**Hand-over note: walking aid for older people**

I visited a company that rents mobility aids to care homes and private homes. Their clients can still walk but tire on stairs and longer outings. They want a powered walking-assist exoskeleton: a worn frame that follows the wearer's own steps and helps the hips swing the thighs.

**What it must do**
- Give 12 N m peak and 5 N m lasting at each hip, with thigh speeds up to 360°/s.
- Run 1.7 h at an average draw of 25 W. The wearer changes the battery without tools.
- Let each hip move 105° forward for sitting and stooping, 25° back and 45° sideways.
- Leave the legs free to swing when the power is off. Either hand must be able to cut the power, even if the software hangs.

**Who wears it**
- Girths of 85 to 120 cm over the hip bones and thighs up to 52 cm round, with one product for all.
- The reference wearer is 1.70 m tall, with the knee about 470 mm below the hip.

**Limits**
- Mass 2.5 kg with battery. They were firm on this, because clients put it on alone.
- At most 510 mm wide at its narrowest setting, so that the wearer can sit in an armchair.
- For the car it comes apart without tools, and no piece is longer than 520 mm. The homes hang equipment on 25 mm webbing, so loose legs must hang on that too.
- Used outdoors in light rain, from -10 to 45 °C.

**Business**
- 800 a year.
- Works cost no more than 900 euros, with tooling spread over three years.

Processes and suppliers are open.

---

## What the hips ask for

The 12 N m has to reach the thigh as a push. With the cuff 299 mm below the hip axis, that is 12 / 0.299 = 40 N, which is gentle enough for a padded cuff. The same 40 N loads everything back to the belt. In walking the two hips push opposite ways, so the frame behind the wearer is twisted at every stride.

## Where the drives sit

Drives in the back pack would keep the hips slim, but the torque must then travel forward. A cable on a pulley of 30 mm radius would carry 12 / 0.03 = 400 N round the body, and its friction would spoil the free swing. I put one drive on each hip axis.

The 510 mm width then decides the drive's shape. The housings' inner faces stand 352 mm apart at the narrowest setting, which leaves 79 mm a side. A geared motor 90 mm long on the axis would already make 532 mm. A flat outer-rotor motor with its reducer reaching through the stator's 44 mm bore gives a housing 54 mm deep, and 460 mm over both.

## A reducer that lets the leg swing

A strain-wave gear would be compact, but two would take a large part of the 900 euros. At a ratio of 100, the 42 g magnet ring at 33 mm radius would feel like 0.46 kg m² at the hip. At 21.8 it is 0.02 kg m². One planetary stage of that ratio with an 18-tooth sun needs a 374-tooth ring, 187 mm across at module 0.5. Two stages share one 66-tooth ring: (1 + 66/18)² = 21.8.

- **Motor:** 12 / 21.8 = 0.55 N m before losses, against 0.8 peak. For 5 N m it is 0.23, against 0.3 lasting. The top speed is 60 x 21.78 = 1,307 rpm.
- **Second stage:** four planets on a 10.5 mm orbit put 12 / 0.0105 / 4 = 286 N on each pin. The 4 mm pins overhang by 3.25 mm to the middle of the bush, so they bend at about 150 MPa. They are hardened dowels, and they run on into the hip lever to pass the torque.
- **Output bearing:** the cuff lies 114 mm inward of it, so 40 N tilts it with 4.6 N m. One crossed roller bearing, 30 x 41 x 5, is there for that. The tilt grows as the leg swings inward, so the maker's moment rating has still to be checked for that position.

Suns and planets are hobbed and case hardened. The ring gear is broached 42CrMo4. The gear cup and carriers are turned aluminium, so hard steel shims and thrust discs keep the bronze bushes off them.

There is no brake. The lever stops on polyurethane pads 5° past the working range: 12 / 0.0315 = 381 N on 16 x 5 mm is 4.8 MPa. A lever that arrives at speed adds a blow, which has to be tried on the pads.

## Reaching the front of the thigh

A strut fixed straight to a side cuff would push beside the thigh and twist the cuff round it. Instead a bow leaves the strut, runs forward, and turns 107 mm inward to a tilting cuff at the thigh's middle. The bow is 12 x 1.5 tube in 6061. At its root, 40 x 107 = 4,280 N mm on 116 mm³ is 37 MPa in plain tube. The cross pin's hole there raises it.

The strut is a bought carbon tube, 15 x 12.4. It weighs 31 g, where aluminium of that size would weigh 53. Where it leaves its top socket it bends at 40 x 193 / 177 = 44 MPa. The bow's sleeve has an elbow, a collar and a clamp lug, so it is investment cast in A356 and then reamed and slit. It slides on the strut to set the cuff's height.

Hips also move sideways. A pin below each drive allows 52° each way. It is a detent pin, so the leg comes off by hand once its plug is unscrewed. With the leg fixed, housing and leg would measure 47 + 515 = 562 mm. Unpinned, the leg is 460 mm.

The strut ends in a pod beside the knee, 467 mm down. It holds an inertial sensor, which feels the swing and the heel's strike. A laser-cut lug on the pod has a 28 mm eye for the 25 mm webbing.

## One frame for all girths

Three frame sizes would split 800 a year into small batches and fill the rental store. I let the side arms slide 35 mm each in a crossmember, clamped by star knobs. The arms are bent 6061 tube, 36 x 20, and run on slide tape.

At worst the cuff's push acts 0.46 m from the crossmember, and so twists it with 18.4 N m. The closed 40 x 24 x 1.5 section carries this at 18,400 / (2 x 793 x 1.5) = 8 MPa in plain wall. The looms' window is kept to 24 x 14, because an open section would be far weaker. The window and the screw holes raise the stress round them.

A stud on each hip frame runs in a track sewn to the belt, so the belt takes part of the reaction and still follows the width.

## Power, stops and moving cables

Four 18650 cells of 3.5 Ah give 4 x 3.6 x 3.5 = 50 Wh. The battery sits on shelves and pegs, and magnets only hold it home.

A stop button on each hip housing lies under the hanging hand. Both are in one normally closed loop that opens the main switch without software.

Looms run inside the side arms, with 35 mm to spare for the slide. A 1.5 mm flexible cable crosses each hip in a rolling loop of 13 mm radius, then goes down the strut. A hoop on the lever closes the housing's slot.

## Making 800 a year

- **Covers and cases:** moulded PC-ABS, with draft, screw wells and slots that open at the parting. V0 grade is used for the pack, the battery and the rotor covers.
- **Hip frames:** milled 7075, so the mirrored pair needs only a second program.
- **Flat metal:** laser cut, without press tools.
- **Gaskets, pads and felts:** die cut.
- **Bought:** motors, bearings, pins, buckles, connectors and cells.

## Building and servicing it

Each drive is stacked on its hip frame: output carrier, second stage, first stage, gear cup, stator, rotor. The cup's screws enter from the lever's side, so the motor comes off the gears whole. The side arm, loom, drive board, outer shell, lever, angle board and inner shell follow. The arms then slide into the crossmember, the legs are pinned on, and the pack closes round the looms. Belt and harness come next, and the battery docks last.

## Check against the brief

- **Torque, 12 and 5 N m:** the peak is met by the motor's rating, at 0.55 of 0.8 N m before losses. The lasting torque asks 0.23 of 0.3 N m, but isn't shown until the heat in the closed housing is tested at 45 °C. To be tested too is the sleeve's clamp on the strut, which holds 40 x 0.107 = 4.3 N m of twist by friction.
- **360°/s:** to be tested. It is not available together with 12 N m: that would be 75 W at the hip, and a 5 A loom passes 72 W. The buyer has to say whether a client ever needs both at once; if so, this is missed, and fuses, looms, battery and the motors' windings must be sized for 75 W plus losses at each hip, which costs mass and which the model doesn't have.
- **1.7 h at 25 W:** met with new cells at room temperature, 50 / 25 = 2.0 h. Cells of 3.2 Ah would give 46 Wh, and would miss the 42.5 Wh needed once they had lost 8% of their capacity. The 3.5 Ah ones cover it until 15% is lost, when the battery has to be renewed. Cold can take more than that even from new cells, so at -10 °C it is to be tested.
- **Battery change without tools:** met.
- **Hip motion:** met, 120° forward, 30° back, 52° sideways.
- **Free swing, power cut by either hand:** the cut is met by layout, with a button at each hand and no software in the loop. There is no brake, but free swing isn't shown until the drag of motor and gears is tested.
- **Girths:** to be tested. The straps are laid out for an estimated 78 to 133 cm.
- **Thigh of 52 cm:** met, with about 12 mm to the knee pod.
- **Knee at 470 mm:** met at 467. The strut has one length, so on other wearers the pod sits above or below the knee. The shorter leg that the mass calls for will end above the knee, where nothing has to match it, as only the hips are driven.
- **2.5 kg:** missed. The pieces add up to an estimated 2.77 kg. To save the lower strut, pod and lug, the strut must end just below the bow's sleeve, with the thigh sensor and a webbing eye moved up to it, in a smaller housing that has still to be worked out; as 2.77 - 2.5 = 0.27 kg has to go in all, what the hip frames, pack and harness must still give has to be worked out from weighed parts. The model below doesn't have this shorter leg yet, and it can't be released until that is in and the scales show 2.5 kg.
- **Width:** met, 460 mm.
- **Pieces up to 520 mm, no tools:** met, 460 mm for the leg and for the frame with its arms slid in. At the widest setting the frame measures 530 mm, so the star knobs must be loosened first.
- **25 mm webbing:** met.
- **Rain, -10 to 45 °C:** to be tested. There are gaskets, lapped seams and a felt seal, but no protection rating.
- **900 euros:** not costed. The planetary gears, single frame size and laser-cut flats serve it. Before release, parts and labour have to be priced, with the tooling shared over 3 x 800 = 2,400 exoskeletons.
- **Crossmember and bow life:** to be tested.

design.py (build123d, millimetres) builds the pieces and their assembly, and ends with product, the parts list, where each made piece names the folder of its shop programs. Its other words: bodies: what moves as one, the first standing still; joins: how the copies of a body hold; joints: a tree, each at 0 in the pose drawn; holds_by: the pair that keeps a setting, or hand, or load; loose: taken away before the rest moves; stops: copies that meet at the end of a range; couples: gears, screws, belts and cables; cables: drawn only; order: each copy with the way it comes from, and how far; show: about six seconds of the product at work; stands: false if it is held, hung or bolted down; slings: cloth or cord fast to two bodies; yearly: how many are made in a year; spec: the ratings, loads, sizes and flows of such a product; drives: what moves each axis. Part 1 of 5:

FILE: design.py
"""Powered walking exoskeleton: two hip drives, leg struts with thigh cuffs and knee pods, battery pack, belt and harness."""
import functools
from math import acos, atan2, cos, degrees, hypot, pi, radians, sin, sqrt, tan

from build123d import *


# ---- Skeleton. x is forward and y the wearer's left; a side is 1 on the left and -1 on the right.
LEFT, RIGHT = 1, -1
SIDES = (RIGHT, LEFT)
HIP_HEIGHT = 516.3  # above the lowest point; it is worn with the hips 940 above the floor
HIP_Y = 176  # inner face of a hip housing, at the narrowest setting
ARM_FALL = 31  # the side arm falls forward from the pack
ARM_REACH, ARM_OFFSET = 161, 21  # hip axis to crossmember, along the arm and above it
WIDTH_TRAVEL = 35  # a side
HINGE_DROP, KNEE_DROP = 62, 467  # below the hip axis
CUFF_Y = 78.5  # middle of a thigh; one of 58 cm clears the bow sleeve and the knee pod
HIP_RANGE, CUFF_SWING, KNEE_BEND = (-30, 120), 15, 100
ABDUCTION = 52  # each way: a hip goes to 45, so the wearer never bears on the stops
HIP_POSE = {RIGHT: 34, LEFT: -3}
CUFF_POSE = {RIGHT: 13, LEFT: 9}
KNEE_POSE = {RIGHT: 54, LEFT: 10}

# ---- Fits and fastenings
PRESS, GLUE, SLIP, PILOT_FIT, RACE_GLUE = 0.03, 0.06, 0.05, 0.03, 0.02  # on a diameter
LEAD = 0.3  # lead-in chamfer
DRAFT, RIB_DRAFT, SHUT_OFF = 3, 0.6, 5
PITCH = {2: 0.4, 3: 0.5, 4: 0.7, 5: 0.8}
CLEAR = {2: 2.4, 2.2: 2.6, 2.9: 3.3, 3: 3.4, 4: 4.5, 5: 5.5}
PILOT = {2.2: 1.75, 2.9: 2.3}  # for thread-forming screws
BOSS = {2.2: 4.8, 2.9: 5.8}
SUNK_D, SUNK_H, SUNK_M4_D = 6.72, 1.86, 8.96  # heads of ISO 10642 M3 and M4
WELL_D, WELL_WALL, WELL_FLOOR = 6.4, 1.2, 1.5  # moulded well for a screw's head
DOWEL_D, CROSS_PIN_D = 4, 3  # ISO 2338 and ISO 8734
PIN_PRESS, RACE_PRESS = 0.02, 0.01
DOWEL_HOLE, CROSS_PIN_HOLE = DOWEL_D - PIN_PRESS, CROSS_PIN_D - PIN_PRESS
SENSE_MAGNET = (6, 2.5)
WALL = 1.5  # hip, knee and battery shells

# ---- Hip drive, about the hip axis: z runs outward from the housing's inner face and x along the side arm
MODULE, SUN_TEETH, PLANET_TEETH, RING_TEETH, BACKLASH = 0.5, 18, 24, 66, 0.03
STAGE_RATIO = 1 + RING_TEETH / SUN_TEETH
ORBIT = MODULE * (SUN_TEETH + PLANET_TEETH) / 2
FIRST_PLANETS, SECOND_PLANETS = 3, 4
PLANET_W, PLANET_BORE, GEAR_PLAY = 5.6, 6, 0.3
BUSH_L, SHIM, THRUST_T, END_PLAY = 6, (4, 8, 0.2), 0.3, (0.05, 0.2)  # a planet's bronze bush runs between a DIN 988 shim and a thrust disc, both of hard steel; play: under it, over it
BUSH_PROUD = (BUSH_L - PLANET_W) / 2  # so no tooth's end touches anything
LEVER_Z, LEVER_T = 7, 5
ROLLER = (30, 41, 5)  # crossed roller bearing: bore, outside, width
ROLLER_Z = 14
ROLLER_TOP = ROLLER_Z + ROLLER[2]
CARRIER_D, CARRIER_TOP = 33, 22
RING_NIP, HUB_LEAD = 0.15, 0.5  # the carrier ends short of the inner ring, so that the lever clamps the ring; the hub's chamfer spreads the felt
STAGE_H, PLANET_Z = SHIM[2] + BUSH_L + sum(END_PLAY) + THRUST_T, SHIM[2] + END_PLAY[0] + BUSH_PROUD  # over a carrier's face
SECOND_Z = CARRIER_TOP + PLANET_Z
PLATE_D, PLATE_T, PLATE_Z = 29, 4, CARRIER_TOP + STAGE_H
PLATE_HOLE_D, PLATE_HOLE_R = 6, 9.7
FIRST_Z = PLATE_Z + PLATE_T + PLANET_Z
GEAR_TOP = PLATE_Z + PLATE_T + STAGE_H
RING_D, RING_SKIRT_BORE, RING_TEETH_Z, RING_TOP = 38, 34.6, CARRIER_TOP + GEAR_PLAY, GEAR_TOP - THRUST_T
DOG_D, DOG_W, DOG_Z, DOG_TOP, DOG_PLAY = 40.8, 6, 19.3, 20.7, 0.1  # four dogs on the ring gear's foot key it in the cup's spigot
CARRIER_DISC, CUP_DISC = (10.4, PLATE_D), (13, RING_D - 0.3)  # thrust discs: bore, outside
SUN_BORE, SHAFT_WAIST_D, SPIGOT_D, SPIGOT_TOP = 4.4, 3.8, 6, 44
TAIL_BEARING, TAIL_Z, TAIL_CLEAR_D = (3, 7, 3), 18.8, 5.8  # 683
ROTOR_BEARING, ROTOR_BEARING_Z = (12, 18, 4), GEAR_TOP + GEAR_PLAY  # 6701
ROTOR_BEARING_TOP = ROTOR_BEARING_Z + ROTOR_BEARING[2]
FRAME_LIP_Z, FRAME_Z, FRAME_TOP, FRAME_HUB_D = 12.5, 15.5, 21, 46
FRAME_D, CUP_FLANGE_D, CUP_FLANGE_TOP, CUP_RIM_TOP, CUP_SCREW_R, CUP_SCREWS, CUP_TURN = 63, 59.2, 25, 22.2, 26.5, 6, 45
CUP_SCREW_WELL = (6.2, 1.7)  # across, deep: they go in from the lever's side, so that the motor comes off the gears whole
COVER_BORE, COVER_PLAY, COVER_WALL, COVER_TOP, COVER_HOLE_D, COVER_FOOT = 70, 0.1, 1.1, 45, 28.6, (6.6, 2)  # foot: across, thick
COVER_NOTCH, COVER_LUG, COVER_CLIP_H = (13, 6.4), (1, 3), 8  # for the motor's leads: wide, high; round the board: thick, wide
CUP_TOP, CUP_BOSS_D, CUP_BOSS_TOP, CUP_LIP_D, CUP_SHOULDER_D = 41.1, 21.5, 44.6, 16.4, 45.4
STATOR_BORE, STATOR_D, STATOR_Z, STACK, END_TURN, SLOTS, TOOTH_W = 44, 62, 29, 6, 3, 24, 3
AIR_GAP, POLES, CAN_D, CAN_BORE, CAN_Z = 0.4, 28, 68.4, 66, 28.5
BELL_Z, BELL_TOP, BELL_WEB, BELL_RIM = 39, 43.3, 1.6, 1.6
BELL_CROWN_D, BELL_CROWN_TOP, BELL_RECESS_D, BELL_RECESS_Z, BELL_SHOULDER_D = 27, 46.7, 24, 45.1, 13.6
BELL_HOLE_D, BELL_HOLE_R, BELL_HOLES = 12, 22.5, 8
NECK_ANGLE = 24  # within the sector that the lever never enters, from the arm
OVERRUN, STOP_PAD, STOP_PAD_X = 5, (16, 3, 8), 31.5  # the lever meets a pad so many degrees past the hip's range; pad: long, thick, high
STOP_LUG = ((22.5, 0), (39.7, 0), (35.8, 8), (27.5, 8), (22.5, 4))  # corners: along the lever, and back from the pad
SHELL_SCREW_R, SHELL_SCREW_ANGLES = 40, (NECK_ANGLE - 49, NECK_ANGLE + 49, NECK_ANGLE + 180)
TRAY_SCREWS, STUD_AT = ((34, NECK_ANGLE - 58), (34, NECK_ANGLE + 41), (52, NECK_ANGLE + 12)), (37, NECK_ANGLE + 60)  # radius, angle
STUD_D, STUD_HEAD_D, STUD_NECK_Z, STUD_END_Z, STUD_PLAY, STUD_THREAD_L = 8, 15, -5, -7, 0.6, 8
EAR_R, TONGUE_PLAY, TONGUE_END, ARM_SCREWS_X = 4.2, 0.2, 78, (57, 71)
LEVER_NECK, LEVER_DOWEL_L, LEVER_DOWEL_HOLE = 23, 4, DOWEL_D + 0.03
SEAL, SEAL_Z = (32.4, RING_D, 1.5), ROLLER_Z - 1.6  # felt: bore, outside, thickness
FORK_GAP, FORK_W, FORK_T, FORK_ROOT, FORK_CHAMFER, FORK_RELIEF_D = 18.2, 28, 14, 49.5, 2.5, 4
HINGE_PIN_D, HINGE_BUSH = 6, (6, 8, 8, 12)  # bush: bore, outside, length, flange
HINGE_PIN_FIT, HINGE_PIN_FLOAT, HINGE_PIN_TIP, HINGE_BALL = 0.04, 0.2, 3.8, (2.5, 0.5)  # ball: across, proud
EYE_W, EYE_HALF, EYE_SLOPE = 16, FORK_T / 2, 45
CROTCH = round(EYE_HALF * (1 + sin(radians(ABDUCTION - EYE_SLOPE))) / cos(radians(ABDUCTION - EYE_SLOPE)), 1)  # the eye's slope meets it at full abduction
LEG_Z = LEVER_Z + LEVER_T / 2  # plane of the strut

# ---- Hip shells and disc cap
HIP_R, HIP_PARTING, HIP_SHOULDER, HIP_FACE_R, HIP_TOP = 47, 13.3, 42.5, 37.5, 53
NECK_END = 86
NECK_ROWS = ((10, -20, 38, 44, 11.5), (34, -22, 41, 46, 11.5), (46, -16, 42.4, 44, 11), (58, -5.5, 42.8, 40.5, 8.5), (72, -1.2, 43, 38, 4.5), (90, -1, 43, 37.5, 3.5))  # x, from y, to y, top, depth below the parting
GASKET_X, GASKET_T, GASKET_NIP, NECK_PLAY = 78, 5, 1.1, 0.4  # closed-cell foam round the arm, behind the neck's end wall
SEAM_LAP, SEAM_LAP_T, SEAM_LAP_PLAY = 2, 1.1, 0.15  # the outer shell laps over the upper seam
STUD_BOSS = (11.4, 2.4)  # across, high: it keeps the belt plate clear of the lifted leg
LEVER_SLOT, LEVER_SLOT_Z = (NECK_ANGLE + 70, NECK_ANGLE + 274), LEVER_Z - 0.8
CAP_D, CAP_PROUD, CAP_RIM, CAP_GROOVE_D, CAP_PLAY = 68, 1, 3.5, 46, 0.2
CAP_CATCH, CAP_BARB, CAP_ARM_W, CAP_ARM_T, CAP_SLIT_W, CAP_ARM_ANGLES = 7, 0.6, 8, 0.9, 1, (45, 135, 225, 315)
GATE_RECESS = (4, 0.4)  # in the cap's rim, for the gate's stump: wide, deep
LEDGE_D, PRY_NOTCH = 66.6, (1.2, 6, 1)  # notch: beside the cap, long, under its rim
DRIVE_BOARD_D, DRIVE_BOARD_T, DRIVE_BOARD_Z, DRIVE_BOARD_SCREW_R, DRIVE_BOARD_ANGLES = 64, 1.2, 48.8, 28.5, (60, 180, 300)
SENSOR_BOARD_W, SENSOR_BOARD_END, SENSOR_BOARD_T, SENSOR_BOARD_HOLES, THIGH_BOARD_L = 20, 33, 1, ((29.5, -6.5), (29.5, 6.5)), 28
SOCKET_R, SENSOR_SOCKET_ANGLE, MOTOR_SOCKET_ANGLE, ANGLE_SOCKET_X, THIGH_SOCKET_X = 30.5, 33, 90, 24.5, 22  # mouths of the sockets on the boards
HIP_SENSOR_Z = 4.5  # part side of the hip's angle board
SENSOR_CABLE_D, CABLE_GRIP, GRIP_L, RIB, RISER_R = 1.5, 1.4, 7, 1, 38.6  # continuous-flex cable in PUR, four cores of 0.03 mm2 in 0.025 alloy strands, rated for rolling on 7.5 diameters
BRACKET_PLAY, FENCE_Z, FENCE_TOP, BRACKET_WALL_X, BRACKET_GRIP_X = 0.1, 3.2, 6.2, 18, 14
SHUTTER_R, SHUTTER_T, SHUTTER_Z, SHUTTER_TOP, SHUTTER_RIM = 44.6, 1.3, 5.6, 14.8, (2.4, 1.2)  # rim: wide, thick
SHUTTER_TAB, SHUTTER_SCREWS, SHUTTER_NOTCH_W = (16.5, 10), ((24, 0), (32, 0)), 28  # tab: from, wide
SHUTTER_PEGS, SHUTTER_PEG_D, SHUTTER_PEG_L, SHUTTER_PEG_FLATS = ((19, 0), (40, 0)), 3, 2.5, 2.2  # they centre the hoop on the hip's axis within 0.15
SHUTTER_GRIP_X, CHEEK_T, CHEEK_FLAT, CHEEK_R = 38, 1.6, 3, 12  # the leg's cable rolls on a radius of 13
CABLE_GROOVE, CABLE_GROOVE_W, CABLE_GROOVE_DEPTH = ((39, 7.5), (48, 17)), 3.4, 3  # under the lever, past the stop pad
TIE_AT, TIE_PITCH, TIE = (47, 12), 7, (2.5, 1)
BUTTON_D, BUTTON_HEAD_D, BUTTON_L, BUTTON_Z, BUTTON_SKEW = 12, 15, 15, 28.5, 7  # stop button, square to the neck's upper wall
STOP_SOCKET, STOP_SOCKET_AT, STOP_PLUG, STOP_PLUG_IN = (6.4, 5.4, 10), (46, 22), (4.8, 3.8, 8), 4.5  # on the frame: wide, high, long

# ---- Side arms and crossmember
ARM_H, ARM_T, ARM_WALL, ARM_CORNER, ARM_BEND_R = 36, 20, 1.4, 8, 60
ARM_START, ARM_END_Y = 50, 32
ARM_Z = FRAME_Z - ARM_WALL + ARM_T / 2
ARM_HOLE_D, ARM_HOLE_ANGLE = 6, 31  # the loom is pulled round the bend through it
SLIDE_PLAY, SLIDE_TAPE_T, CROSSMEMBER_L, CROSS_WALL, CROSS_WINDOW = 0.5, 0.6, 276, 1.5, (24, 14)  # the tape lies in the play
ARM_SKIM, SLIDE_L, MOUTH_LEAD = 0.2, 101, 0.5  # the arm's end is milled all round and the bore is broached, so the taped slide has 0.1 to 0.3 of play
SLIDE = (ARM_T - 2 * ARM_SKIM, ARM_H - 2 * ARM_SKIM, ARM_CORNER - ARM_SKIM)
NUT_BAR_D, NUT_BAR_L, TRIM_WALL, TRIM_LIP = 6, 62, 0.8, 1.5
CROSS_H, CROSS_T, CROSS_CORNER = ARM_H + 2 * (SLIDE_PLAY + CROSS_WALL), ARM_T + 2 * (SLIDE_PLAY + CROSS_WALL), ARM_CORNER + SLIDE_PLAY + CROSS_WALL
CROSS_X = -ARM_REACH * cos(radians(ARM_FALL)) + ARM_OFFSET * sin(radians(ARM_FALL))
CROSS_Z = HIP_HEIGHT + ARM_REACH * sin(radians(ARM_FALL)) + ARM_OFFSET * cos(radians(ARM_FALL))
CROSS_SCREW_Y, THUMB_Y, GUIDE_PITCH, WIDTH_NUT, NUT_PAD, NUT_PAD_CORNER = 26, 128, 12, (22, 19, 6), (22, 16, 12), 3
WIDTH_SCREWS = ((5, 0), (4, -GUIDE_PITCH))  # the knob and the stop screw: thread, place

# ---- Pack and battery: x to the wearer's left, y up from the pack's bottom, z forward from its parting
PACK_X, PACK_Z = -124, HIP_HEIGHT + 23
PACK_W, PACK_H, PACK_FRONT, PACK_WALL, PACK_EDGE = 200, 101, 20, 1.5, 2.6
DOCK_Z, HUMP_Y, HUMP_Z, HUMP_KNEE, HUMP_BROW = -4, 55.5, -23, 73.5, -6.7
PACK_SCREWS = [(x, y) for x in (-64, 64) for y in (9, 51)]
PACK_BOSS_Z = 10  # where the two shells' bosses meet
RAIN_LIP, LIP_PLAY = (190, 1, 2.5), 0.15  # under the top seam: long, thick, lap
AERIAL, AERIAL_X, AERIAL_Z, AERIAL_SOCKET = (20, 6, 4), 45, 10.2, (35, 42.5)  # the socket is on the board's open side
SPACER, SPOT_FACE, WIDE_WASHER, CROSS_WELL_D = (3.2, 6, 3), (6.4, 0.5), (3.2, 9, 0.8), 9.6  # the crossmember's screws tighten on metal; spot face: across, deep
SADDLES_X, SADDLE_T, SADDLE_Y = (-90, -76, -62, 62, 76, 90), 0.9, 63  # ribs that seat the crossmember
COLLAR_X, COLLAR_T, COLLAR_W, COLLAR_GAP = 95.5, 4, 2, 1.3  # closed-cell foam round the crossmember, in the pack's ends
DOCK_SEAL_W, DOCK_SEAL_T, DOCK_SEAL_NIP, DOCK_FLANGE_T, JACK_TETHER, TETHER_D = 3, 2, 0.6, 1.5, 9, 2.2
CROSS_NOSE = (CROSS_Z - PACK_Z + 10 * cos(radians(ARM_FALL)) - 2 * sin(radians(ARM_FALL)), CROSS_X - PACK_X + 10 * sin(radians(ARM_FALL)) + 2 * cos(radians(ARM_FALL)) + CROSS_CORNER)  # its foremost line
INSERTS = [(x, y) for x in (-44, 44) for y in (32, 68)]
MAIN_BOARD, MAIN_BOARD_Y, MAIN_BOARD_Z, MAIN_BOARD_T = (190, 34), 30, 4.6, 1.6
MAIN_BOARD_SCREWS = [(x, y) for x in (-76, 24, 73) for y in (17, 43)]
LOOM_SOCKET_X, LOOM_WINDOW_X, CHARGE_PADS = 10, 5, ((75, 23), (75, 27))
LOOM_D, LOOM_Z, LOOM_GRIP_Y, LOOM_GRIP_L, LOOM_GRIP_GAP = 3.6, 3.2, 53.5, 32, 3.2
KEY_X, KEYS, KEYPAD_T, KEY_PROUD, KEY_GAP, SWITCH_H = -88, ((42, 9), (29, 7), (18.5, 7)), 1, 1.5, 0.4, 2.5  # keys: y, diameter
LAMP_X, LAMPS_Y, LAMP_D, JACK_AT = 88, (32, 36, 40, 44), 2.2, (88, 15)
BATTERY_L, BATTERY_H, BATTERY_Y, BATTERY_BACK, BATTERY_SEAM, BATTERY_FACE = 154, 54, 27.5, -36, -8, DOCK_Z
BATTERY_CORNER, BATTERY_EDGE, TONGUE_H = 12, 10, 1.2
DOCK_MAGNET, MAGNETS_X, PEGS_X, PEG_Y = (12, 3), (-50, 50), (-32, 32), BATTERY_Y + 12  # the pegs are off centre, so that it docks one way up only
PEG_ROOT_D, PEG_TIP_D, PEG_L, PEG_PLAY = 9, 3, 5.5, 0.4  # they catch a battery that is 3 off its place
SEATS_X, SEAT_PLAY, SHELF_W, SHELF_T, SHELF_Z, RUNNER_W, GUIDE_RIB_Z = (-52, 52), 0.15, 28, 2.8, -24, 20, -18
DISH, DISH_Z = (28, 15, 2), -18.5  # for a fingertip, in each end: long, wide, deep
CONTACT, CONTACT_POLES, CONTACT_PITCH, CONTACT_Z, SEAL_GAP = (20, 6), 5, 3.5, -5, 0.1
CELL_D, CELL_L, CELL_Z, CELL_GAP, TAB_T, TAB_W, CRADLES_X = 18.4, 65, -24.8, 1.6, 0.3, 6, (-53, -33, -12, 12, 33, 53)  # IEC 18650
CELL_ROW, LINK_T = (CELL_D + CELL_GAP) / 2, 4 * TAB_T
GUARD_BOARD, GUARD_BOARD_Z, GUARD_BOARD_T, GUARD_HOLES = (138, 36), -14.2, 1.2, ((-59, 0), (59, 0))
CELL_BAY = 18.7  # for a cell of 18.6 at most, bedded in silicone adhesive
CELL_BUTTON, CELL_RING, CRADLE_GAP = 1.2, (7, 18, 1), 1.3  # cradles and saddles end so far from the cells' middle
DECK, HOLDER_RIB, RAIL_Y, RAIL_L, RAIL_PLAY, HOLDER_BOSS_Z = (130.6, 43, 1.2), 1.1, 19, 120, 0.15, -19.4  # cell holder
END_PAD, END_PAD_NIP, END_WALL_TOP, END_RIBS_Y = (36, 13, 1.5), 0.25, -17, (-13, -5, 5, 13)
LUMBAR, LUMBAR_Y, LUMBAR_T, LUMBAR_CORNER, VENT = (196, 64), 55, 2.2, 20, (4, 34)
SEAM_GROOVE, SEAM_PITCH = (120, 2, 1), 57.6  # length, width, depth

# ---- Strut, bow and cuff: x down the leg from the hip axis, y forward
STRUT_D, STRUT_BORE, STRUT_TOP, STRUT_END = 15, 12.4, 79, 433
SOCKET_D, SOCKET_SHOULDER, SOCKET_FLOOR, SOCKET_END, BLOCK_D, CONNECTOR_D = 19, 9.5, 12.5, 44, 22, 5  # hinge block, from its pin
PLUG_D, PLUG_Y, PLUG_OUTLET_Y, PLUG_OUTLET_L, CONNECTOR_BACK_Y = 6.5, (12.5, 22.5), 19.5, 11, 3
SLEEVE_D, SLEEVE_TOP, SLEEVE_END, COLLAR_D, COLLAR_L = 19, 237, 331, 22, 10
BEAD_X, BEAD_D, BEAD_L = 295, 21, 5
SLEEVE_BORE, BRANCH_BORE, STRUT_SEAT_D = STRUT_D + 0.08, 12.1, STRUT_D + 0.2
CLAMP_Y, CLAMP_D, CLAMP_L = 12.5, 8, 16
SLIT_W, SAW_D, SLIT_END = 1.5, 50, (SLEEVE_TOP + 14, 29)  # where the saw's middle stops
ELBOW_X, ELBOW_R, ELBOW_ANGLE, BRANCH_D, BRANCH_L, BRANCH_SEAT = 305, 18, 110, 16.4, 14, -5
BOW_D, BOW_WALL, BOW_REACH, BOW_R, BOW_PIN_AT = 12, 1.5, 68, 45, 7
LEG_Y = HIP_Y + LEG_Z
KNUCKLE_D, KNUCKLE_L, KNUCKLE_BACK, KNUCKLE_SCREW, KNUCKLE_THREAD_L, CUFF_BUSH = 25, 24, 13, 8.5, 5.5, (12, 14, 9, 20)
TILT_PIN_L, TILT_PIN_TIP, TILT_SLOT_W, PUNCH_HOLE_D, PUNCH_HOLE_Y = 18, 12, 4.3, 5, -1
THIGH_R, THIGH_BACK, CUFF_DROP = 73.5, 90, 12  # over the strap; its middle lies behind and below the pivot
CUFF_T, CUFF_SPAN, CUFF_H, CUFF_WING_H, CUFF_PAD_T = 2, 112, 82, 50, 6
THIGH_STRAP, THIGH_BUCKLE_ANGLE = (55, 1.2), 48
PRESS_STUD, PRESS_STUD_ANGLE = (20, 2.4, 11), 65  # cap: across, high; back; on the thigh's inner side, from its front
RIVET, RIVET_HOLE, RIVET_ANGLES, RIVET_ROWS = (3, 10, 0.9, 5.4), 3.1, (-35, 35), (-14, 14)  # shank, head, its height, rolled end

# ---- Knee pod, about the knee axis: x down the leg, z outward from the strut
KNEE_R, KNEE_FACE_R, KNEE_TOP, KNEE_BACK, KNEE_ARM_END = 40, 36.5, 19, 12.5, SLEEVE_END + 1 - KNEE_DROP
KNEE_ROWS = ((KNEE_ARM_END - 4, 20.5, 11.6), (-90, 21, 11.6), (-62, 21, 11.6), (-50, 21, 12.6), (-38, 21.5, 16), (-20, 21.5, 17))  # x, half width, top
KNEE_SCREWS = [(x, way * y) for x, y in ((-46, 14.3), (-120, 12.6)) for way in (-1, 1)]
KNEE_PIVOT, KNEE_WASHER = (5, 6, 4, 8), (5.3, 12, 1.5)  # shoulder screw: across, long, thread, its length
YOKE_Z, YOKE_TOP, YOKE_D, YOKE_EAR_TOP, YOKE_BLOCK, YOKE_FLOOR, KNEE_SENSOR_Z = 0.5, 7.5, 15, 2.5, (-55, -26), -34, 11.2
YOKE_CHANNEL = (15, 5.6, 2.5)  # length, width, floor
LUG_L, LUG_W, LUG_Z, LUG_T, LUG_CORNER = 48, 42, YOKE_Z - KNEE_PIVOT[1] + KNEE_WASHER[2], 3.04, 8
LUG_BORE, LUG_STOP_R, LUG_SLOT_W, LUG_WINDOW = KNEE_PIVOT[0] + PILOT_FIT, 16.5, 4.4, (18, 34, 28)  # the window only lightens it
LUG_EYE, LUG_EYE_X = (28, 3.2), 42.6  # outside the pod, for 25 mm webbing
FELT = (5.4, YOKE_D, 2)  # squeezed to 1.5

# ---- Belt, straps and harness
WEBBING, SEAT_STRAP, HANGER = (38, 1.2), (25, 1.2), (50, 2)  # width, thickness
BELT_X, BELT_FLAT, BELT_R, BELT_SIDE, BELT_T, PAD_T = PACK_X + PACK_FRONT + LUMBAR_T, 61, 107, 83, 1.6, 6
BELT_Y, BELT_SIDE_X = BELT_FLAT + BELT_R, BELT_X + BELT_R
BELT_BOTTOM, BELT_TOP, FLAP_BOTTOM, FLAP_W = HIP_HEIGHT + 35, HIP_HEIGHT + 115, HIP_HEIGHT - 37, 56
REAR_EYE, FRONT_EYE, EYE_D, TAB_R = (47, HIP_HEIGHT + 130.4), (69, HIP_HEIGHT + 136), 9, 10  # (y, z) and (x, z)
EYELET_BORE, EYELET_D = 8.4, 14
BELT_PLATE, TRACK_WALL, TRACK_PLAY = (60, 48, 1.3), 1.9, 0.2  # long, high, thin enough for the needle
WAIST_AT, WAIST_TILT, WAIST_SIDE, WAIST_R, KEEPER_ANGLES = (52, HIP_HEIGHT + 71), 15, 45, 105, (0, 17, 53)
SEAT_AT, SEAT_TILT, SEAT_SIDE, SEAT_R, SEAT_KEEPER_ANGLE = (36, HIP_HEIGHT - 15), 12, 52, 106, 52
SEAT_SPARE, LOCK_TAB = 60, (5, 8, 18, 1.4)  # degrees doubled back at each end, of which 140 mm can be let out; ladder lock: its bridge from, to, its sewing tab to, thick
HANGER_TOP, HANGER_FOLDS, HANGER_END = HIP_HEIGHT + 45, ((25, 62, 8, 0), (12.2, -74, 14, 0)), 44
BAR_D, BUCKLE_BAR, BUCKLE_H, LOOP_R, LOOP_TURN, LOOP_TAIL, TAIL_R = 3.4, 24, 8, 2, 192, 17, 10
WAIST_SPARE, THIGH_SPARE, SHOULDER_SPARE = 76, 90, 75  # doubled back, for girths of 78 to 133 cm over the hip bones, thighs to 58 cm and wearers to 185 cm: degrees, degrees, mm
HOOK_L, HOOK_LEAN, HOOK_WIRE, HOOK_R = 46, 12, 3, 6
SHOULDER_FOLDS, SHOULDER_END = ((130, -83, 50, -60), (30, -48, 50, -21), (18, -64, 50, 25), (9, -56, 50, 38), (53, -27, 50, -61)), 189  # straight before the fold, angle, radius, slant

UP = (Align.CENTER, Align.CENTER, Align.MIN)
CUT = Mode.SUBTRACT


# ---- Common features
def polar(radius, angle):
    return radius * cos(radians(angle)), radius * sin(radians(angle))


def pitch_circle(radius, count, first=0):
    return [polar(radius, first + 360 * k / count) for k in range(count)]


def lean(height, angle=DRAFT):
    return abs(height) * tan(radians(angle))


def outline(corners):
    """A sketch through corners (x, y) or (x, y, radius)."""
    with BuildSketch() as sketch:
        Polygon(*[corner[:2] for corner in corners], align=None)
        for x, y, *radius in corners:
            if radius:
                fillet(sketch.vertices().sort_by_distance((x, y, 0))[0], radius[0])
    return sketch.sketch


def oblong(length, width):
    with BuildSketch() as sketch:
        Rectangle(length, width)
    return sketch.sketch


def chamfered(profile):
    """The corners (r, z) of a turned profile; a third number chamfers that corner."""
    corners = []
    for before, (r, z, *size), after in zip([profile[-1], *profile], profile, [*profile[1:], profile[0]]):
        for r1, z1, *_ in (before, after) if size else ((r, z),):
            part = size[0] / hypot(r1 - r, z1 - z) if size else 0
            corners.append((r + (r1 - r) * part, z + (z1 - z) * part))
    return corners


def turned(profile):
    with BuildPart() as piece:
        with BuildSketch(Plane.XZ):
            Polygon(*chamfered(profile), align=None)
        revolve(axis=Axis.Z)
    return piece.part


def ring_profile(bore, outside, z0, z1, inner=0.0, outer=0.0):
    corners = [(bore / 2, z0, inner), (outside / 2, z0, outer), (outside / 2, z1, outer), (bore / 2, z1, inner)]
    return [corner if corner[2] else corner[:2] for corner in corners]


def pegs(spots, z0, z1, d0, d1=None, mode=Mode.ADD, on=Plane.XY):
    """Round bosses or holes from z0 to z1, d0 across at z0 and d1 at z1."""
    if z1 < z0:
        z0, z1, d0, d1 = z1, z0, d1 or d0, d0
    with Locations(*[on.location * Pos(x, y, z0) for x, y in spots]):
        if d1 in (None, d0):
            Cylinder(d0 / 2, z1 - z0, align=UP, mode=mode)
        else:
            Cone(d0 / 2, d1 / 2, z1 - z0, align=UP, mode=mode)


def holes(spots, z0, z1, d0, d1=None, on=Plane.XY):
    pegs(spots, z0, z1, d0, d1, CUT, on)


def drafted(d, height, angle=RIB_DRAFT):
    return d + 2 * tan(radians(angle)) * height


def tapped(spots, face, floor, d, on=Plane.XY):
    """Blind threads from face to floor; the drill goes three pitches further."""
    holes(spots, face, floor, d, on=on)
    holes(spots, face, floor + 3 * PITCH[d] * (1 if floor > face else -1), d - PITCH[d], on=on)


def countersunk(spots, face, far, on=Plane.XY):
    holes(spots, face, far, CLEAR[3], on=on)
    holes(spots, face, face + SUNK_H * (1 if far > face else -1), SUNK_D, 3, on=on)


def slab(x0, x1, y0, y1, z0, z1, mode=Mode.ADD):
    with Locations(((x0 + x1) / 2, (y0 + y1) / 2, (z0 + z1) / 2)):
        Box(abs(x1 - x0), abs(y1 - y0), abs(z1 - z0), mode=mode)


def raised(sketch, z0, z1, mode=Mode.ADD, taper=0):
    extrude(Plane.XY.offset(z0) * sketch, abs(z1 - z0), dir=(0, 0, z1 - z0), taper=taper, mode=mode)


def sector(angles, radius=100):
    with BuildSketch() as sketch:
        Polygon((0, 0), *[polar(radius, angles[0] + (angles[1] - angles[0]) * k / 4) for k in range(5)], align=None)
    return sketch.sketch


def mirrored(piece):
    with BuildPart() as other:
        mirror(piece, about=Plane.XZ)
    return other.part


def screw_bosses(spots, mouth, root, floor, d):
    """Moulded bosses for thread-forming screws, cored from their mouth down to floor."""
    pegs(spots, mouth, root, BOSS[d], drafted(BOSS[d], abs(root - mouth)))
    holes(spots, mouth, floor, PILOT[d], drafted(PILOT[d], -abs(floor - mouth), 0.7))


def well_hollows(spots, seat, mouth, more=0.0):
    """The hollows of screw wells, whose floors end at seat and which open toward mouth."""
    floor = seat + (WELL_FLOOR - more) * (1 if mouth > seat else -1)
    with BuildPart() as hollows:
        pegs(spots, floor, mouth, WELL_D + 2 * more, drafted(WELL_D + 2 * more, abs(mouth - floor), 1))
    return hollows.part


def screw_wells(spots, seat, skin, d):
    """Wells that sink screw heads into a shell, from its skin to the seat that they bear on."""
    way = 1 if skin > seat else -1
    pegs(spots, seat, skin - way * WALL / 2, WELL_D + 2 * WELL_WALL, drafted(WELL_D + 2 * WELL_WALL, abs(skin - seat), 1))
    add(well_hollows(spots, seat, skin + 3 * way), mode=CUT)
    holes(spots, seat, skin, CLEAR[d])


def gear_outline(teeth, inner=False):
    """Involute teeth of 20 degrees, the first on +x; inner: the hollow of a ring gear."""
    pitch = MODULE * teeth / 2
    base = pitch * cos(radians(20))
    root, tip = (pitch - MODULE, pitch + 1.25 * MODULE) if inner else (pitch - 1.25 * MODULE, pitch + MODULE)
    involute = lambda r: tan(acos(base / r)) - acos(base / r)
    half = lambda r: degrees((pi * MODULE / 2 + (BACKLASH if inner else -BACKLASH)) / (2 * pitch) + involute(pitch) - involute(max(r, base)))
    foot, step, edges = max(root, base), 360 / teeth, []
    for k in range(teeth):
        for way in (-1, 1):
            edges.append(Edge.make_three_point_arc(*[polar(r, k * step + way * half(r)) for r in (foot, (foot + tip) / 2, tip)]))
            if root < base:
                edges.append(Edge.make_line(*[polar(r, k * step + way * half(r)) for r in (root, foot)]))
        edges.append(Edge.make_three_point_arc(*[polar(tip, k * step + way * half(tip)) for way in (-1, 0, 1)]))
        edges.append(Edge.make_three_point_arc(*[polar(root, k * step + turn) for turn in (half(root), step / 2, step - half(root))]))
    return Face(Wire(edges))


# ---- Hip drive
SUN_D, PLANET_D = MODULE * (SUN_TEETH + 2), MODULE * (PLANET_TEETH + 2)
FIRST_PINS, SECOND_PINS = pitch_circle(ORBIT, FIRST_PLANETS), pitch_circle(ORBIT, SECOND_PLANETS)
LEVER_SCREWS = pitch_circle(ORBIT, SECOND_PLANETS, 45)
CUP_THREADS, CUP_HOLES = pitch_circle(CUP_SCREW_R, CUP_SCREWS), pitch_circle(CUP_SCREW_R, CUP_SCREWS, CUP_TURN)
HIP_STOPS = [(way * OVERRUN - 90 - ARM_FALL - end, way) for end, way in zip(HIP_RANGE, (1, -1))]  # the lever's angle, and its side that meets the pad
SHELL_SCREWS = [polar(SHELL_SCREW_R, angle) for angle in SHELL_SCREW_ANGLES]
TRAY_HOLES, STUD_HOLE = [polar(*spot) for spot in TRAY_SCREWS], polar(*STUD_AT)
TONGUE_W, TONGUE_CORNER = ARM_H - 2 * (ARM_WALL + TONGUE_PLAY), ARM_CORNER - ARM_WALL - TONGUE_PLAY
SENSOR_HOLES = [polar(hypot(x, y), NECK_ANGLE + degrees(atan2(y, x))) for x, y in SENSOR_BOARD_HOLES]
ARM_HOLES = [(x, ARM_OFFSET) for x in ARM_SCREWS_X]
TIE_HOLES = [(TIE_AT[0], TIE_AT[1] + way * TIE_PITCH / 2) for way in (-1, 1)]
DRIVE_BOARD_SCREWS = [polar(DRIVE_BOARD_SCREW_R, NECK_ANGLE + angle) for angle in DRIVE_BOARD_ANGLES]
FORK_RELIEFS = [(HINGE_DROP - CROTCH + FORK_RELIEF_D / 2 - 1, way * (FORK_GAP - FORK_RELIEF_D + 1) / 2) for way in (-1, 1)]
TAIL_SEAT_D = TAIL_BEARING[1] - RACE_PRESS
ROLLER_SEAT_D, ROTOR_SEAT_D = ROLLER[1] + RACE_GLUE, ROTOR_BEARING[1] + RACE_GLUE  # bonded: a press fit in aluminium would let go when the drive is warm
CUP_RIM_D, CARRIER_Z = COVER_BORE - COVER_PLAY, ROLLER_Z + RING_NIP
CUP_SPIGOT_D, CUP_FOOT = ROLLER_SEAT_D - PILOT_FIT, ROLLER_TOP + 0.15  # it centres the cup, and backs the output bearing up
DOG_SLOT_TOP = DOG_TOP + 2 * DOG_PLAY

GEAR_CUP = [(RING_D / 2, CUP_FOOT, LEAD), (CUP_SPIGOT_D / 2, CUP_FOOT, LEAD), (CUP_SPIGOT_D / 2, FRAME_TOP), (CUP_RIM_D / 2, FRAME_TOP), (CUP_RIM_D / 2, CUP_RIM_TOP, LEAD),
            (CUP_FLANGE_D / 2, CUP_RIM_TOP), (CUP_FLANGE_D / 2, CUP_FLANGE_TOP, LEAD),
            (CUP_SHOULDER_D / 2, CUP_FLANGE_TOP), (CUP_SHOULDER_D / 2, STATOR_Z), ((STATOR_BORE - GLUE) / 2, STATOR_Z), ((STATOR_BORE - GLUE) / 2, CUP_TOP, 1), (CUP_BOSS_D / 2, CUP_TOP),
            (CUP_BOSS_D / 2, CUP_BOSS_TOP, LEAD), (CUP_LIP_D / 2, CUP_BOSS_TOP), (CUP_LIP_D / 2, ROTOR_BEARING_TOP), (ROTOR_SEAT_D / 2, ROTOR_BEARING_TOP), (ROTOR_SEAT_D / 2, GEAR_TOP, LEAD), (RING_D / 2, GEAR_TOP)]
RING_BLANK = [(RING_SKIRT_BORE / 2, DOG_Z), (DOG_D / 2, DOG_Z), (DOG_D / 2, DOG_TOP), ((RING_D - GLUE) / 2, DOG_TOP), ((RING_D - GLUE) / 2, RING_TOP, 0.5),
              (MODULE * (RING_TEETH - 2) / 2, RING_TOP), (MODULE * (RING_TEETH - 2) / 2, RING_TEETH_Z), (RING_SKIRT_BORE / 2, RING_TEETH_Z)]
OUTPUT_CARRIER = [(TAIL_CLEAR_D / 2, CARRIER_Z), (ROLLER[0] / 2, CARRIER_Z, LEAD), (ROLLER[0] / 2, ROLLER_TOP), (CARRIER_D / 2, ROLLER_TOP), (CARRIER_D / 2, CARRIER_TOP, LEAD),
                  (TAIL_SEAT_D / 2, CARRIER_TOP, 0.2), (TAIL_SEAT_D / 2, TAIL_Z), (TAIL_CLEAR_D / 2, TAIL_Z)]
FIRST_CARRIER = ring_profile(SUN_D - 4.5 * MODULE - 0.05, PLATE_D, PLATE_Z, PLATE_Z + PLATE_T, outer=LEAD)
SUN_BLANK = ring_profile(SUN_BORE, SUN_D, SECOND_Z, PLATE_Z + PLATE_T)
PLANET_BLANK = ring_profile(PLANET_BORE, PLANET_D, 0, PLANET_W, inner=LEAD)
ROTOR_SHAFT = [(0, TAIL_Z), (TAIL_BEARING[0] / 2, TAIL_Z, LEAD), (TAIL_BEARING[0] / 2, TAIL_Z + TAIL_BEARING[2]), (SHAFT_WAIST_D / 2, TAIL_Z + TAIL_BEARING[2]), (SHAFT_WAIST_D / 2, FIRST_Z), (SUN_D / 2, FIRST_Z),
               (SUN_D / 2, GEAR_TOP), ((SPIGOT_D + PRESS) / 2, GEAR_TOP), ((SPIGOT_D + PRESS) / 2, SPIGOT_TOP, LEAD), (0, SPIGOT_TOP)]
BELL_MAGNET_Z, BELL_HUB_D = BELL_CROWN_TOP - SENSE_MAGNET[1], ROTOR_BEARING[0] - PILOT_FIT  # it slides in, so that no load goes through the balls
ROTOR_BELL = [(SPIGOT_D / 2, GEAR_TOP, LEAD), (BELL_HUB_D / 2, GEAR_TOP, LEAD), (BELL_HUB_D / 2, ROTOR_BEARING_TOP), (BELL_SHOULDER_D / 2, ROTOR_BEARING_TOP), (BELL_SHOULDER_D / 2, BELL_RECESS_Z),
              (BELL_RECESS_D / 2, BELL_RECESS_Z), (BELL_RECESS_D / 2, BELL_TOP - BELL_WEB), (CAN_BORE / 2 - BELL_RIM, BELL_TOP - BELL_WEB), (CAN_BORE / 2 - BELL_RIM, BELL_Z), ((CAN_BORE - GLUE) / 2, BELL_Z, LEAD),
              ((CAN_BORE - GLUE) / 2, BELL_TOP), (BELL_CROWN_D / 2, BELL_TOP), (BELL_CROWN_D / 2, BELL_CROWN_TOP, LEAD), (SENSE_MAGNET[0] / 2 + 0.05, BELL_CROWN_TOP), (SENSE_MAGNET[0] / 2 + 0.05, BELL_MAGNET_Z), (SPIGOT_D / 2, BELL_MAGNET_Z)]
BELT_STUD = [(CLEAR[4] / 2, LEVER_Z), (STUD_D / 2, LEVER_Z, LEAD), (STUD_D / 2, STUD_NECK_Z), (STUD_HEAD_D / 2, STUD_NECK_Z, 0.5), (STUD_HEAD_D / 2, STUD_END_Z, 0.8),
             (SUNK_M4_D / 2, STUD_END_Z), (CLEAR[4] / 2, STUD_END_Z + (SUNK_M4_D - CLEAR[4]) / 2)]


def cross(width):
    with BuildSketch() as bars:
        with PolarLocations(0, 2, angular_range=180):
            Rectangle(DOG_D + 2 * width, width)
    return bars.sketch


def make_gear_cup():
    with BuildPart() as cup:
        add(turned(GEAR_CUP))
        holes(CUP_THREADS, FRAME_TOP, CUP_FLANGE_TOP, 3)
        raised(Rot(0, 0, CUP_TURN) * cross(DOG_W + DOG_PLAY), CUP_FOOT, DOG_SLOT_TOP, CUT)
    return cup.part


def make_ring_gear():
    dogs = cross(DOG_W)
    with BuildPart() as ring:
        add(turned(RING_BLANK))
        raised(gear_outline(RING_TEETH, inner=True), RING_TEETH_Z, RING_TOP, CUT)
        with BuildSketch(Plane.XY.offset(DOG_Z)):
            Circle(DOG_D / 2 + 1)
            add(dogs, mode=CUT)
        extrude(amount=DOG_SLOT_TOP - DOG_Z, mode=CUT)
    return ring.part


def make_carrier_thrust_disc():
    return turned(ring_profile(*CARRIER_DISC, 0, THRUST_T))


def make_cup_thrust_disc():
    """The ring gear holds it against the cup's roof."""
    return turned(ring_profile(*CUP_DISC, 0, THRUST_T))


def make_planet():
    with BuildPart() as planet:
        raised(gear_outline(PLANET_TEETH), 0, PLANET_W)
        holes([(0, 0)], 0, PLANET_W, PLANET_BORE)
        for face, way in ((0, 1), (PLANET_W, -1)):
            holes([(0, 0)], face, face + way * LEAD, PLANET_BORE + 2 * LEAD, PLANET_BORE)
    return planet.part


def make_second_sun():
    with BuildPart() as sun:
        raised(gear_outline(SUN_TEETH), SECOND_Z, PLATE_Z + PLATE_T)
        holes([(0, 0)], SECOND_Z, PLATE_Z + PLATE_T, SUN_BORE)
    return sun.part


def make_rotor_shaft():
    with BuildPart() as shaft:
        add(turned(ROTOR_SHAFT))
        holes([(0, 0)], FIRST_Z, GEAR_TOP, SUN_D + 1)
        raised(gear_outline(SUN_TEETH), FIRST_Z, GEAR_TOP)  # the first sun
    return shaft.part


def spline_outline():
    """The second sun's teeth are its spline."""
    return gear_outline(SUN_TEETH).scale(1 + SLIP / SUN_D)


def make_first_carrier():
    with BuildPart() as carrier:
        add(turned(FIRST_CARRIER))
        raised(spline_outline(), PLATE_Z, PLATE_Z + PLATE_T, CUT)
        holes(FIRST_PINS, PLATE_Z, PLATE_Z + PLATE_T, DOWEL_HOLE)
        holes(pitch_circle(PLATE_HOLE_R, FIRST_PLANETS, 60), PLATE_Z, PLATE_Z + PLATE_T, PLATE_HOLE_D)
    return carrier.part


def make_output_carrier():
    with BuildPart() as carrier:
        add(turned(OUTPUT_CARRIER))
        holes(SECOND_PINS, ROLLER_Z, CARRIER_TOP, DOWEL_HOLE)
        holes(LEVER_SCREWS, ROLLER_Z, CARRIER_TOP, 3)
    return carrier.part


def make_rotor_bell():
    with BuildPart() as bell:
        add(turned(ROTOR_BELL))
        holes(pitch_circle(BELL_HOLE_R, BELL_HOLES), BELL_Z, BELL_TOP, BELL_HOLE_D)
    return bell.part


def stop_lugs():
    """They are one with the frame, and each backs a pad that the lever's edge meets flat."""
    face = LEVER_NECK / 2 + STOP_PAD[1]
    return [Rot(0, 0, angle) * outline([(x, way * (face + back)) for x, back in STOP_LUG[::way]]) for angle, way in HIP_STOPS]


def hip_frame_outline():
    with BuildSketch() as plan:
        Circle(FRAME_D / 2)
        for lug in stop_lugs():
            add(lug)
        for x, y in (*SHELL_SCREWS, *TRAY_HOLES[:2]):
            with Locations(Rot(0, 0, degrees(atan2(y, x))) * Pos(hypot(x, y) - 6, 0)):
                SlotCenterToCenter(12, 2 * EAR_R + 1)
        low, high = (ARM_OFFSET + way * (TONGUE_W / 2 + TONGUE_PLAY) for way in (-1, 1))
        Polygon((14, -20), (ARM_START - 3, low), (TONGUE_END, low), (TONGUE_END, high), (ARM_START - 3, high), (30, 30), (8, 30), align=None)
        chamfer(plan.vertices().group_by(Axis.X)[-1], 1.5)
        offset(amount=1.7)
        offset(amount=-1.7)  # leaves the cutter's radius in each inside corner
    return plan.sketch


def tongue_section(side=LEFT):
    """The tongue fills the side arm's width, so that the torque passes by their shapes."""
    return Plane.YZ.offset(ARM_START) * Pos(side * ARM_OFFSET, FRAME_Z + TONGUE_CORNER + 1) * RectangleRounded(TONGUE_W, 2 * TONGUE_CORNER + 2, TONGUE_CORNER)


@functools.cache
def make_left_hip_frame():
    section = tongue_section()
    with BuildPart() as corners:
        slab(ARM_START, TONGUE_END, ARM_OFFSET - ARM_H, ARM_OFFSET + ARM_H, FRAME_Z, FRAME_TOP)
        extrude(section, TONGUE_END - ARM_START, mode=CUT)
    with BuildPart() as frame:
        raised(hip_frame_outline(), FRAME_Z, FRAME_TOP)
        add(corners.part, mode=CUT)
        pegs([(0, 0)], FRAME_LIP_Z, FRAME_Z, FRAME_HUB_D)
        for lug in stop_lugs():
            raised(lug, LEVER_Z, FRAME_Z)
        tapped([STUD_HOLE], LEVER_Z, LEVER_Z + STUD_THREAD_L, 4)
        holes([(0, 0)], FRAME_LIP_Z, ROLLER_Z, RING_D)
        holes([(0, 0)], ROLLER_Z, FRAME_TOP, ROLLER_SEAT_D)
        holes([(0, 0)], FRAME_TOP - LEAD, FRAME_TOP, ROLLER_SEAT_D, ROLLER_SEAT_D + 2 * LEAD)
        for spots, d in ((CUP_HOLES, CLEAR[3]), (TRAY_HOLES, 3), (SHELL_SCREWS + TIE_HOLES, CLEAR[2.9]), (ARM_HOLES, 4), (SENSOR_HOLES, 2)):
            holes(spots, FRAME_Z, FRAME_TOP, d)
        holes(CUP_HOLES, FRAME_Z, FRAME_Z + CUP_SCREW_WELL[1], CUP_SCREW_WELL[0])
    return frame.part


def make_right_hip_frame():
    return mirrored(make_left_hip_frame())


def make_output_seal():
    return turned(ring_profile(SEAL[0], SEAL[1], 0, SEAL[2]))


def make_belt_stud():
    """Its head runs in the belt plate, which takes the drive's reaction."""
    return turned(BELT_STUD)


def hip_lever_outline():
    half = [(0, LEVER_NECK / 2), (FORK_ROOT - 8, LEVER_NECK / 2, 4.5), (FORK_ROOT - 1, FORK_W / 2, 3), (HINGE_DROP + EYE_HALF, FORK_W / 2)]
    with BuildSketch() as plan:
        Circle(CARRIER_D / 2)
        add(outline(half + [(x, -y, *r) for x, y, *r in half[::-1]]))
        fillet(plan.vertices().filter_by(lambda v: 5 < v.X < CARRIER_D / 2), 4.5)
    return plan.sketch


def cable_groove(side):
    with BuildSketch() as groove:
        SlotArc(Edge.make_line(*[(x, side * y) for x, y in CABLE_GROOVE]), CABLE_GROOVE_W)
    return groove.sketch

def make_hip_lever():
    end, z0, z1 = HINGE_DROP + EYE_HALF, LEG_Z - FORK_T / 2, LEG_Z + FORK_T / 2
    with BuildPart() as lever:
        raised(hip_lever_outline(), z0, z1)
        chamfer(lever.edges().filter_by(Axis.Y).group_by(Axis.X)[-1], FORK_CHAMFER)
        slab(-CARRIER_D, FORK_ROOT, -CARRIER_D, CARRIER_D, z0, LEVER_Z, CUT)
        slab(-CARRIER_D, FORK_ROOT, -CARRIER_D, CARRIER_D, LEVER_Z + LEVER_T, z1, CUT)
        pegs([(0, 0)], LEVER_Z + LEVER_T, ROLLER_Z - HUB_LEAD, CARRIER_D)
        pegs([(0, 0)], ROLLER_Z - HUB_LEAD, ROLLER_Z, CARRIER_D, CARRIER_D - 2 * HUB_LEAD)  # clamps the bearing's inner ring
        slab(HINGE_DROP - CROTCH, end, -FORK_GAP / 2, FORK_GAP / 2, z0, z1, CUT)
        holes(FORK_RELIEFS, z0, z1, FORK_RELIEF_D)
        holes([(HINGE_DROP, LEG_Z)], -FORK_W, FORK_W, HINGE_PIN_D, on=Plane.XZ)
        holes(SECOND_PINS, LEVER_Z, ROLLER_Z, LEVER_DOWEL_HOLE)  # the planet pins are its dowels
        countersunk(LEVER_SCREWS, LEVER_Z, ROLLER_Z)
        holes([(0, 0)], LEVER_Z, LEVER_Z + SENSE_MAGNET[1], SENSE_MAGNET[0] + 0.1)
        holes(SHUTTER_SCREWS, LEVER_Z, LEVER_Z + LEVER_T, 3)
        holes(SHUTTER_PEGS, LEVER_Z, LEVER_Z + LEVER_T, SHUTTER_PEG_D)
        for side in SIDES:
            raised(cable_groove(side), LEVER_Z, LEVER_Z + CABLE_GROOVE_DEPTH, CUT)
    return lever.part


def rotor_cover_skin(wall=0.0):
    r, top = COVER_BORE / 2 + COVER_WALL - wall, COVER_TOP - wall
    with BuildPart() as skin:
        revolve(Plane.XZ * outline([(0, FRAME_TOP), (r, FRAME_TOP), (r - lean(top - FRAME_TOP, RIB_DRAFT), top, 1.8 - wall), (0, top)]), Axis.Z)
    return skin.part


def cover_notch():
    """It holds the motor's leads down, clear of the rotor's edge."""
    with BuildPart() as notch:
        raised(Rot(0, 0, -MOTOR_SOCKET_ANGLE) * Pos(COVER_BORE / 2, 0) * oblong(4, COVER_NOTCH[0]), FRAME_TOP, FRAME_TOP + COVER_NOTCH[1], taper=SHUT_OFF)
    return notch.part


def make_rotor_cover():
    """It keeps leads and grit from the rotor, and centres the drive board on the gear cup; x runs along the neck."""
    feet, board_top = [angle - NECK_ANGLE for angle in SHELL_SCREW_ANGLES], DRIVE_BOARD_Z + DRIVE_BOARD_T
    with BuildPart() as cover:
        add(rotor_cover_skin())
        with BuildSketch(Plane.XY.offset(FRAME_TOP)):
            with Locations(*[Rot(0, 0, angle) * Pos(SHELL_SCREW_R - 3, 0) for angle in feet]):
                SlotCenterToCenter(6, COVER_FOOT[0])
        extrude(amount=COVER_FOOT[1])
        for angle in (-SENSOR_SOCKET_ANGLE, SENSOR_SOCKET_ANGLE):  # clips for the sensor cables
            for way in (-1, 1):
                raised(Rot(0, 0, angle) * Pos(RISER_R - 1, way * (CABLE_GRIP + RIB) / 2) * oblong(5, RIB + 0.1), FRAME_TOP, FRAME_TOP + COVER_CLIP_H, taper=RIB_DRAFT)
        add(rotor_cover_skin(COVER_WALL), mode=CUT)
        add(cover_notch(), mode=CUT)
        holes([(0, 0)], COVER_TOP - COVER_WALL, COVER_TOP, COVER_HOLE_D)
        holes([polar(SHELL_SCREW_R, angle) for angle in feet], FRAME_TOP, FRAME_TOP + COVER_FOOT[1], CLEAR[2.9] + 0.3)
        screw_bosses(DRIVE_BOARD_HOLES, DRIVE_BOARD_Z, COVER_TOP, COVER_TOP - COVER_WALL, 2.2)
        for angle in DRIVE_BOARD_ANGLES:
            raised(Rot(0, 0, angle) * Pos((DRIVE_BOARD_D + COVER_LUG[0]) / 2, 0) * oblong(*COVER_LUG), COVER_TOP, board_top + LEAD, taper=RIB_DRAFT)
        holes([(0, 0)], board_top, board_top + LEAD, DRIVE_BOARD_D, DRIVE_BOARD_D + 2 * LEAD)
    return cover.part


def make_shutter():
    """A hoop on the hip lever, which closes the lever's slot from inside; its tab grips the leg's cable."""
    inner, rim_r, slope = SHUTTER_R - SHUTTER_T, SHUTTER_R - SHUTTER_RIM[0], lean(SHUTTER_TOP - SHUTTER_Z, RIB_DRAFT)
    peg, tip = SHUTTER_PEG_D - SLIP, LEVER_Z + SHUTTER_PEG_L
    with BuildPart() as shutter:
        add(turned([(rim_r, SHUTTER_Z - SHUTTER_RIM[1]), (SHUTTER_R, SHUTTER_Z - SHUTTER_RIM[1], LEAD), (SHUTTER_R, SHUTTER_Z), (SHUTTER_R - slope, SHUTTER_TOP), (inner + slope, SHUTTER_TOP), (inner, SHUTTER_Z), (rim_r, SHUTTER_Z)]))
        slab(SHUTTER_TAB[0], inner + SHUTTER_T / 3, -SHUTTER_TAB[1] / 2, SHUTTER_TAB[1] / 2, SHUTTER_Z, LEVER_Z)
        raised(Pos(inner, 0) * oblong(10, SHUTTER_NOTCH_W), LEVER_Z, SHUTTER_TOP + 1, CUT, -RIB_DRAFT)
        with BuildSketch(Plane.XY.offset(FENCE_Z)):  # the grip's cheeks flare, so that the cable can't kink at their ends
            with Locations((SHUTTER_GRIP_X, 0)):
                with GridLocations(CABLE_GRIP + 2 * CHEEK_R, 1, 2, 1):
                    SlotCenterToCenter(CHEEK_FLAT, 2 * CHEEK_R, rotation=90)
                Rectangle(CABLE_GRIP + 2 * CHEEK_T, SHUTTER_TAB[1], mode=Mode.INTERSECT)
        extrude(amount=SHUTTER_Z - FENCE_Z)
        pegs(SHUTTER_PEGS, LEVER_Z, tip - LEAD, peg)
        pegs(SHUTTER_PEGS, tip - LEAD, tip, peg, peg - 2 * LEAD)
        for way in (-1, 1):  # the outer peg has flats, and only clocks the hoop
            slab(SHUTTER_PEGS[1][0] + way * SHUTTER_PEG_FLATS / 2, SHUTTER_PEGS[1][0] + way * SHUTTER_PEG_D / 2, -peg, peg, LEVER_Z, tip, CUT)
        holes(SHUTTER_SCREWS, SHUTTER_Z, LEVER_Z, CLEAR[3])
    return shutter.part


def make_sensor_bracket():
    """Its walls butt on the frame's hub and its fence holds the angle board, which so lies on the axis. The leg's cable rolls on the fence."""
    inner = SENSOR_BOARD_W / 2 + BRACKET_PLAY
    outer = inner + WELL_WALL
    with BuildPart() as bracket:
        with BuildSketch(Plane.XY.offset(FENCE_Z)):
            with Locations((SENSOR_BOARD_END, 0)):
                SlotCenterToCenter(2 * SENSOR_BOARD_END, 2 * outer)
                SlotCenterToCenter(2 * SENSOR_BOARD_END, 2 * inner, mode=CUT)
                Rectangle(100, 100, align=(Align.MIN, Align.CENTER), mode=CUT)
        extrude(amount=FENCE_TOP - FENCE_Z)
        pegs(SENSOR_BOARD_HOLES, HIP_SENSOR_Z, FENCE_TOP, BOSS[2.2])
        pegs(SENSOR_BOARD_HOLES, FENCE_TOP, FRAME_Z, BOSS[2.2], drafted(BOSS[2.2], FENCE_TOP - FRAME_Z))
        for way, (x, y) in zip((-1, 1), SENSOR_BOARD_HOLES):
            web = Pos(x, way * (inner - 0.7)) * oblong(2, 2.6)
            raised(web, HIP_SENSOR_Z, FENCE_TOP)
            raised(web, FENCE_TOP, FRAME_Z, taper=RIB_DRAFT)
            raised(Pos((BRACKET_WALL_X + SENSOR_BOARD_END) / 2, way * (inner + outer) / 2) * oblong(SENSOR_BOARD_END - BRACKET_WALL_X, WELL_WALL), FENCE_TOP, FRAME_Z, taper=RIB_DRAFT)
            grip = BRACKET_GRIP_X - GRIP_L / 2, BRACKET_GRIP_X + GRIP_L / 2, way * outer
            slab(*grip, way * (outer + CABLE_GRIP + RIB), FENCE_Z, FENCE_TOP)
            slab(*grip, way * (outer + CABLE_GRIP), FENCE_Z, FENCE_Z + SENSOR_CABLE_D, CUT)
        holes([(0, 0)], FRAME_LIP_Z - LEAD, FRAME_Z, FRAME_HUB_D, drafted(FRAME_HUB_D, FRAME_Z - FRAME_LIP_Z + LEAD))
        holes(SENSOR_BOARD_HOLES, HIP_SENSOR_Z, FRAME_Z, CLEAR[2], drafted(CLEAR[2], FRAME_Z - HIP_SENSOR_Z))
    return bracket.part


# ---- Hip shells
def drum(corners, wall, way):
    """A round shell's body from its parting outward: corners (r, z, radius), the first on the parting."""
    (r0, z0), (r1, z1, *_), top = corners[0], corners[1], corners[-1][1]
    foot = (r0 - (r1 - r0) * 4 / abs(z1 - z0), z0 - 4 * way)
    half = [foot, *corners[1:]]
    with BuildSketch() as section:
        add(outline(half + [(-r, z, *radius) for r, z, *radius in half[::-1]]))
        if wall:
            offset(amount=-wall)
        start = z0 - way * bool(wall)
        with Locations((r0, (start + top) / 2)):
            Rectangle(2 * r0, abs(top - start), mode=Mode.INTERSECT)
    with BuildPart() as body:
        revolve(Plane.XZ * section.sketch, Axis.Z)
    return body.part


def even(rows, count=15):
    """Rows at even steps along x, on curves that pass through the given ones and never overshoot."""
    rates = [[(v - u) / (b[0] - a[0]) for u, v in zip(a, b)] for a, b in zip(rows, rows[1:])]
    slopes = [rates[0], *([2 * p * q / (p + q) if p * q > 0 else 0 for p, q in zip(a, b)] for a, b in zip(rates, rates[1:])), rates[-1]]
    for step in range(count + 1):
        x = rows[0][0] + (rows[-1][0] - rows[0][0]) * step / count
        k = sum(x > row[0] for row in rows[1:-1])
        h = rows[k + 1][0] - rows[k][0]
        t = (x - rows[k][0]) / h
        yield [(1 + 2 * t) * (1 - t) ** 2 * a + t * (1 - t) ** 2 * h * p + t * t * (3 - 2 * t) * b + t * t * (t - 1) * h * q for a, b, p, q in zip(rows[k], rows[k + 1], slopes[k], slopes[k + 1])]


def limb(rows, wall, parting, way, crown):
    """Half of a limb, lofted along x through rows (x, from y, to y, height over the parting)."""
    sections = []
    for x, y0, y1, high in even(rows):
        radius, foot, top = min(crown, 0.7 * high) - wall, parting - way * bool(wall), parting + way * (high - wall)
        left, right, slope = y0 + wall, y1 - wall, lean(high - wall)
        corners = [(left - lean(foot - parting), foot), (right + lean(foot - parting), foot), (right - slope, top, radius), (left + slope, top, radius)]
        sections.append((Plane.YZ.offset(x) * outline(corners)).face())
    with BuildPart() as body:
        loft(sections)
    return body.part
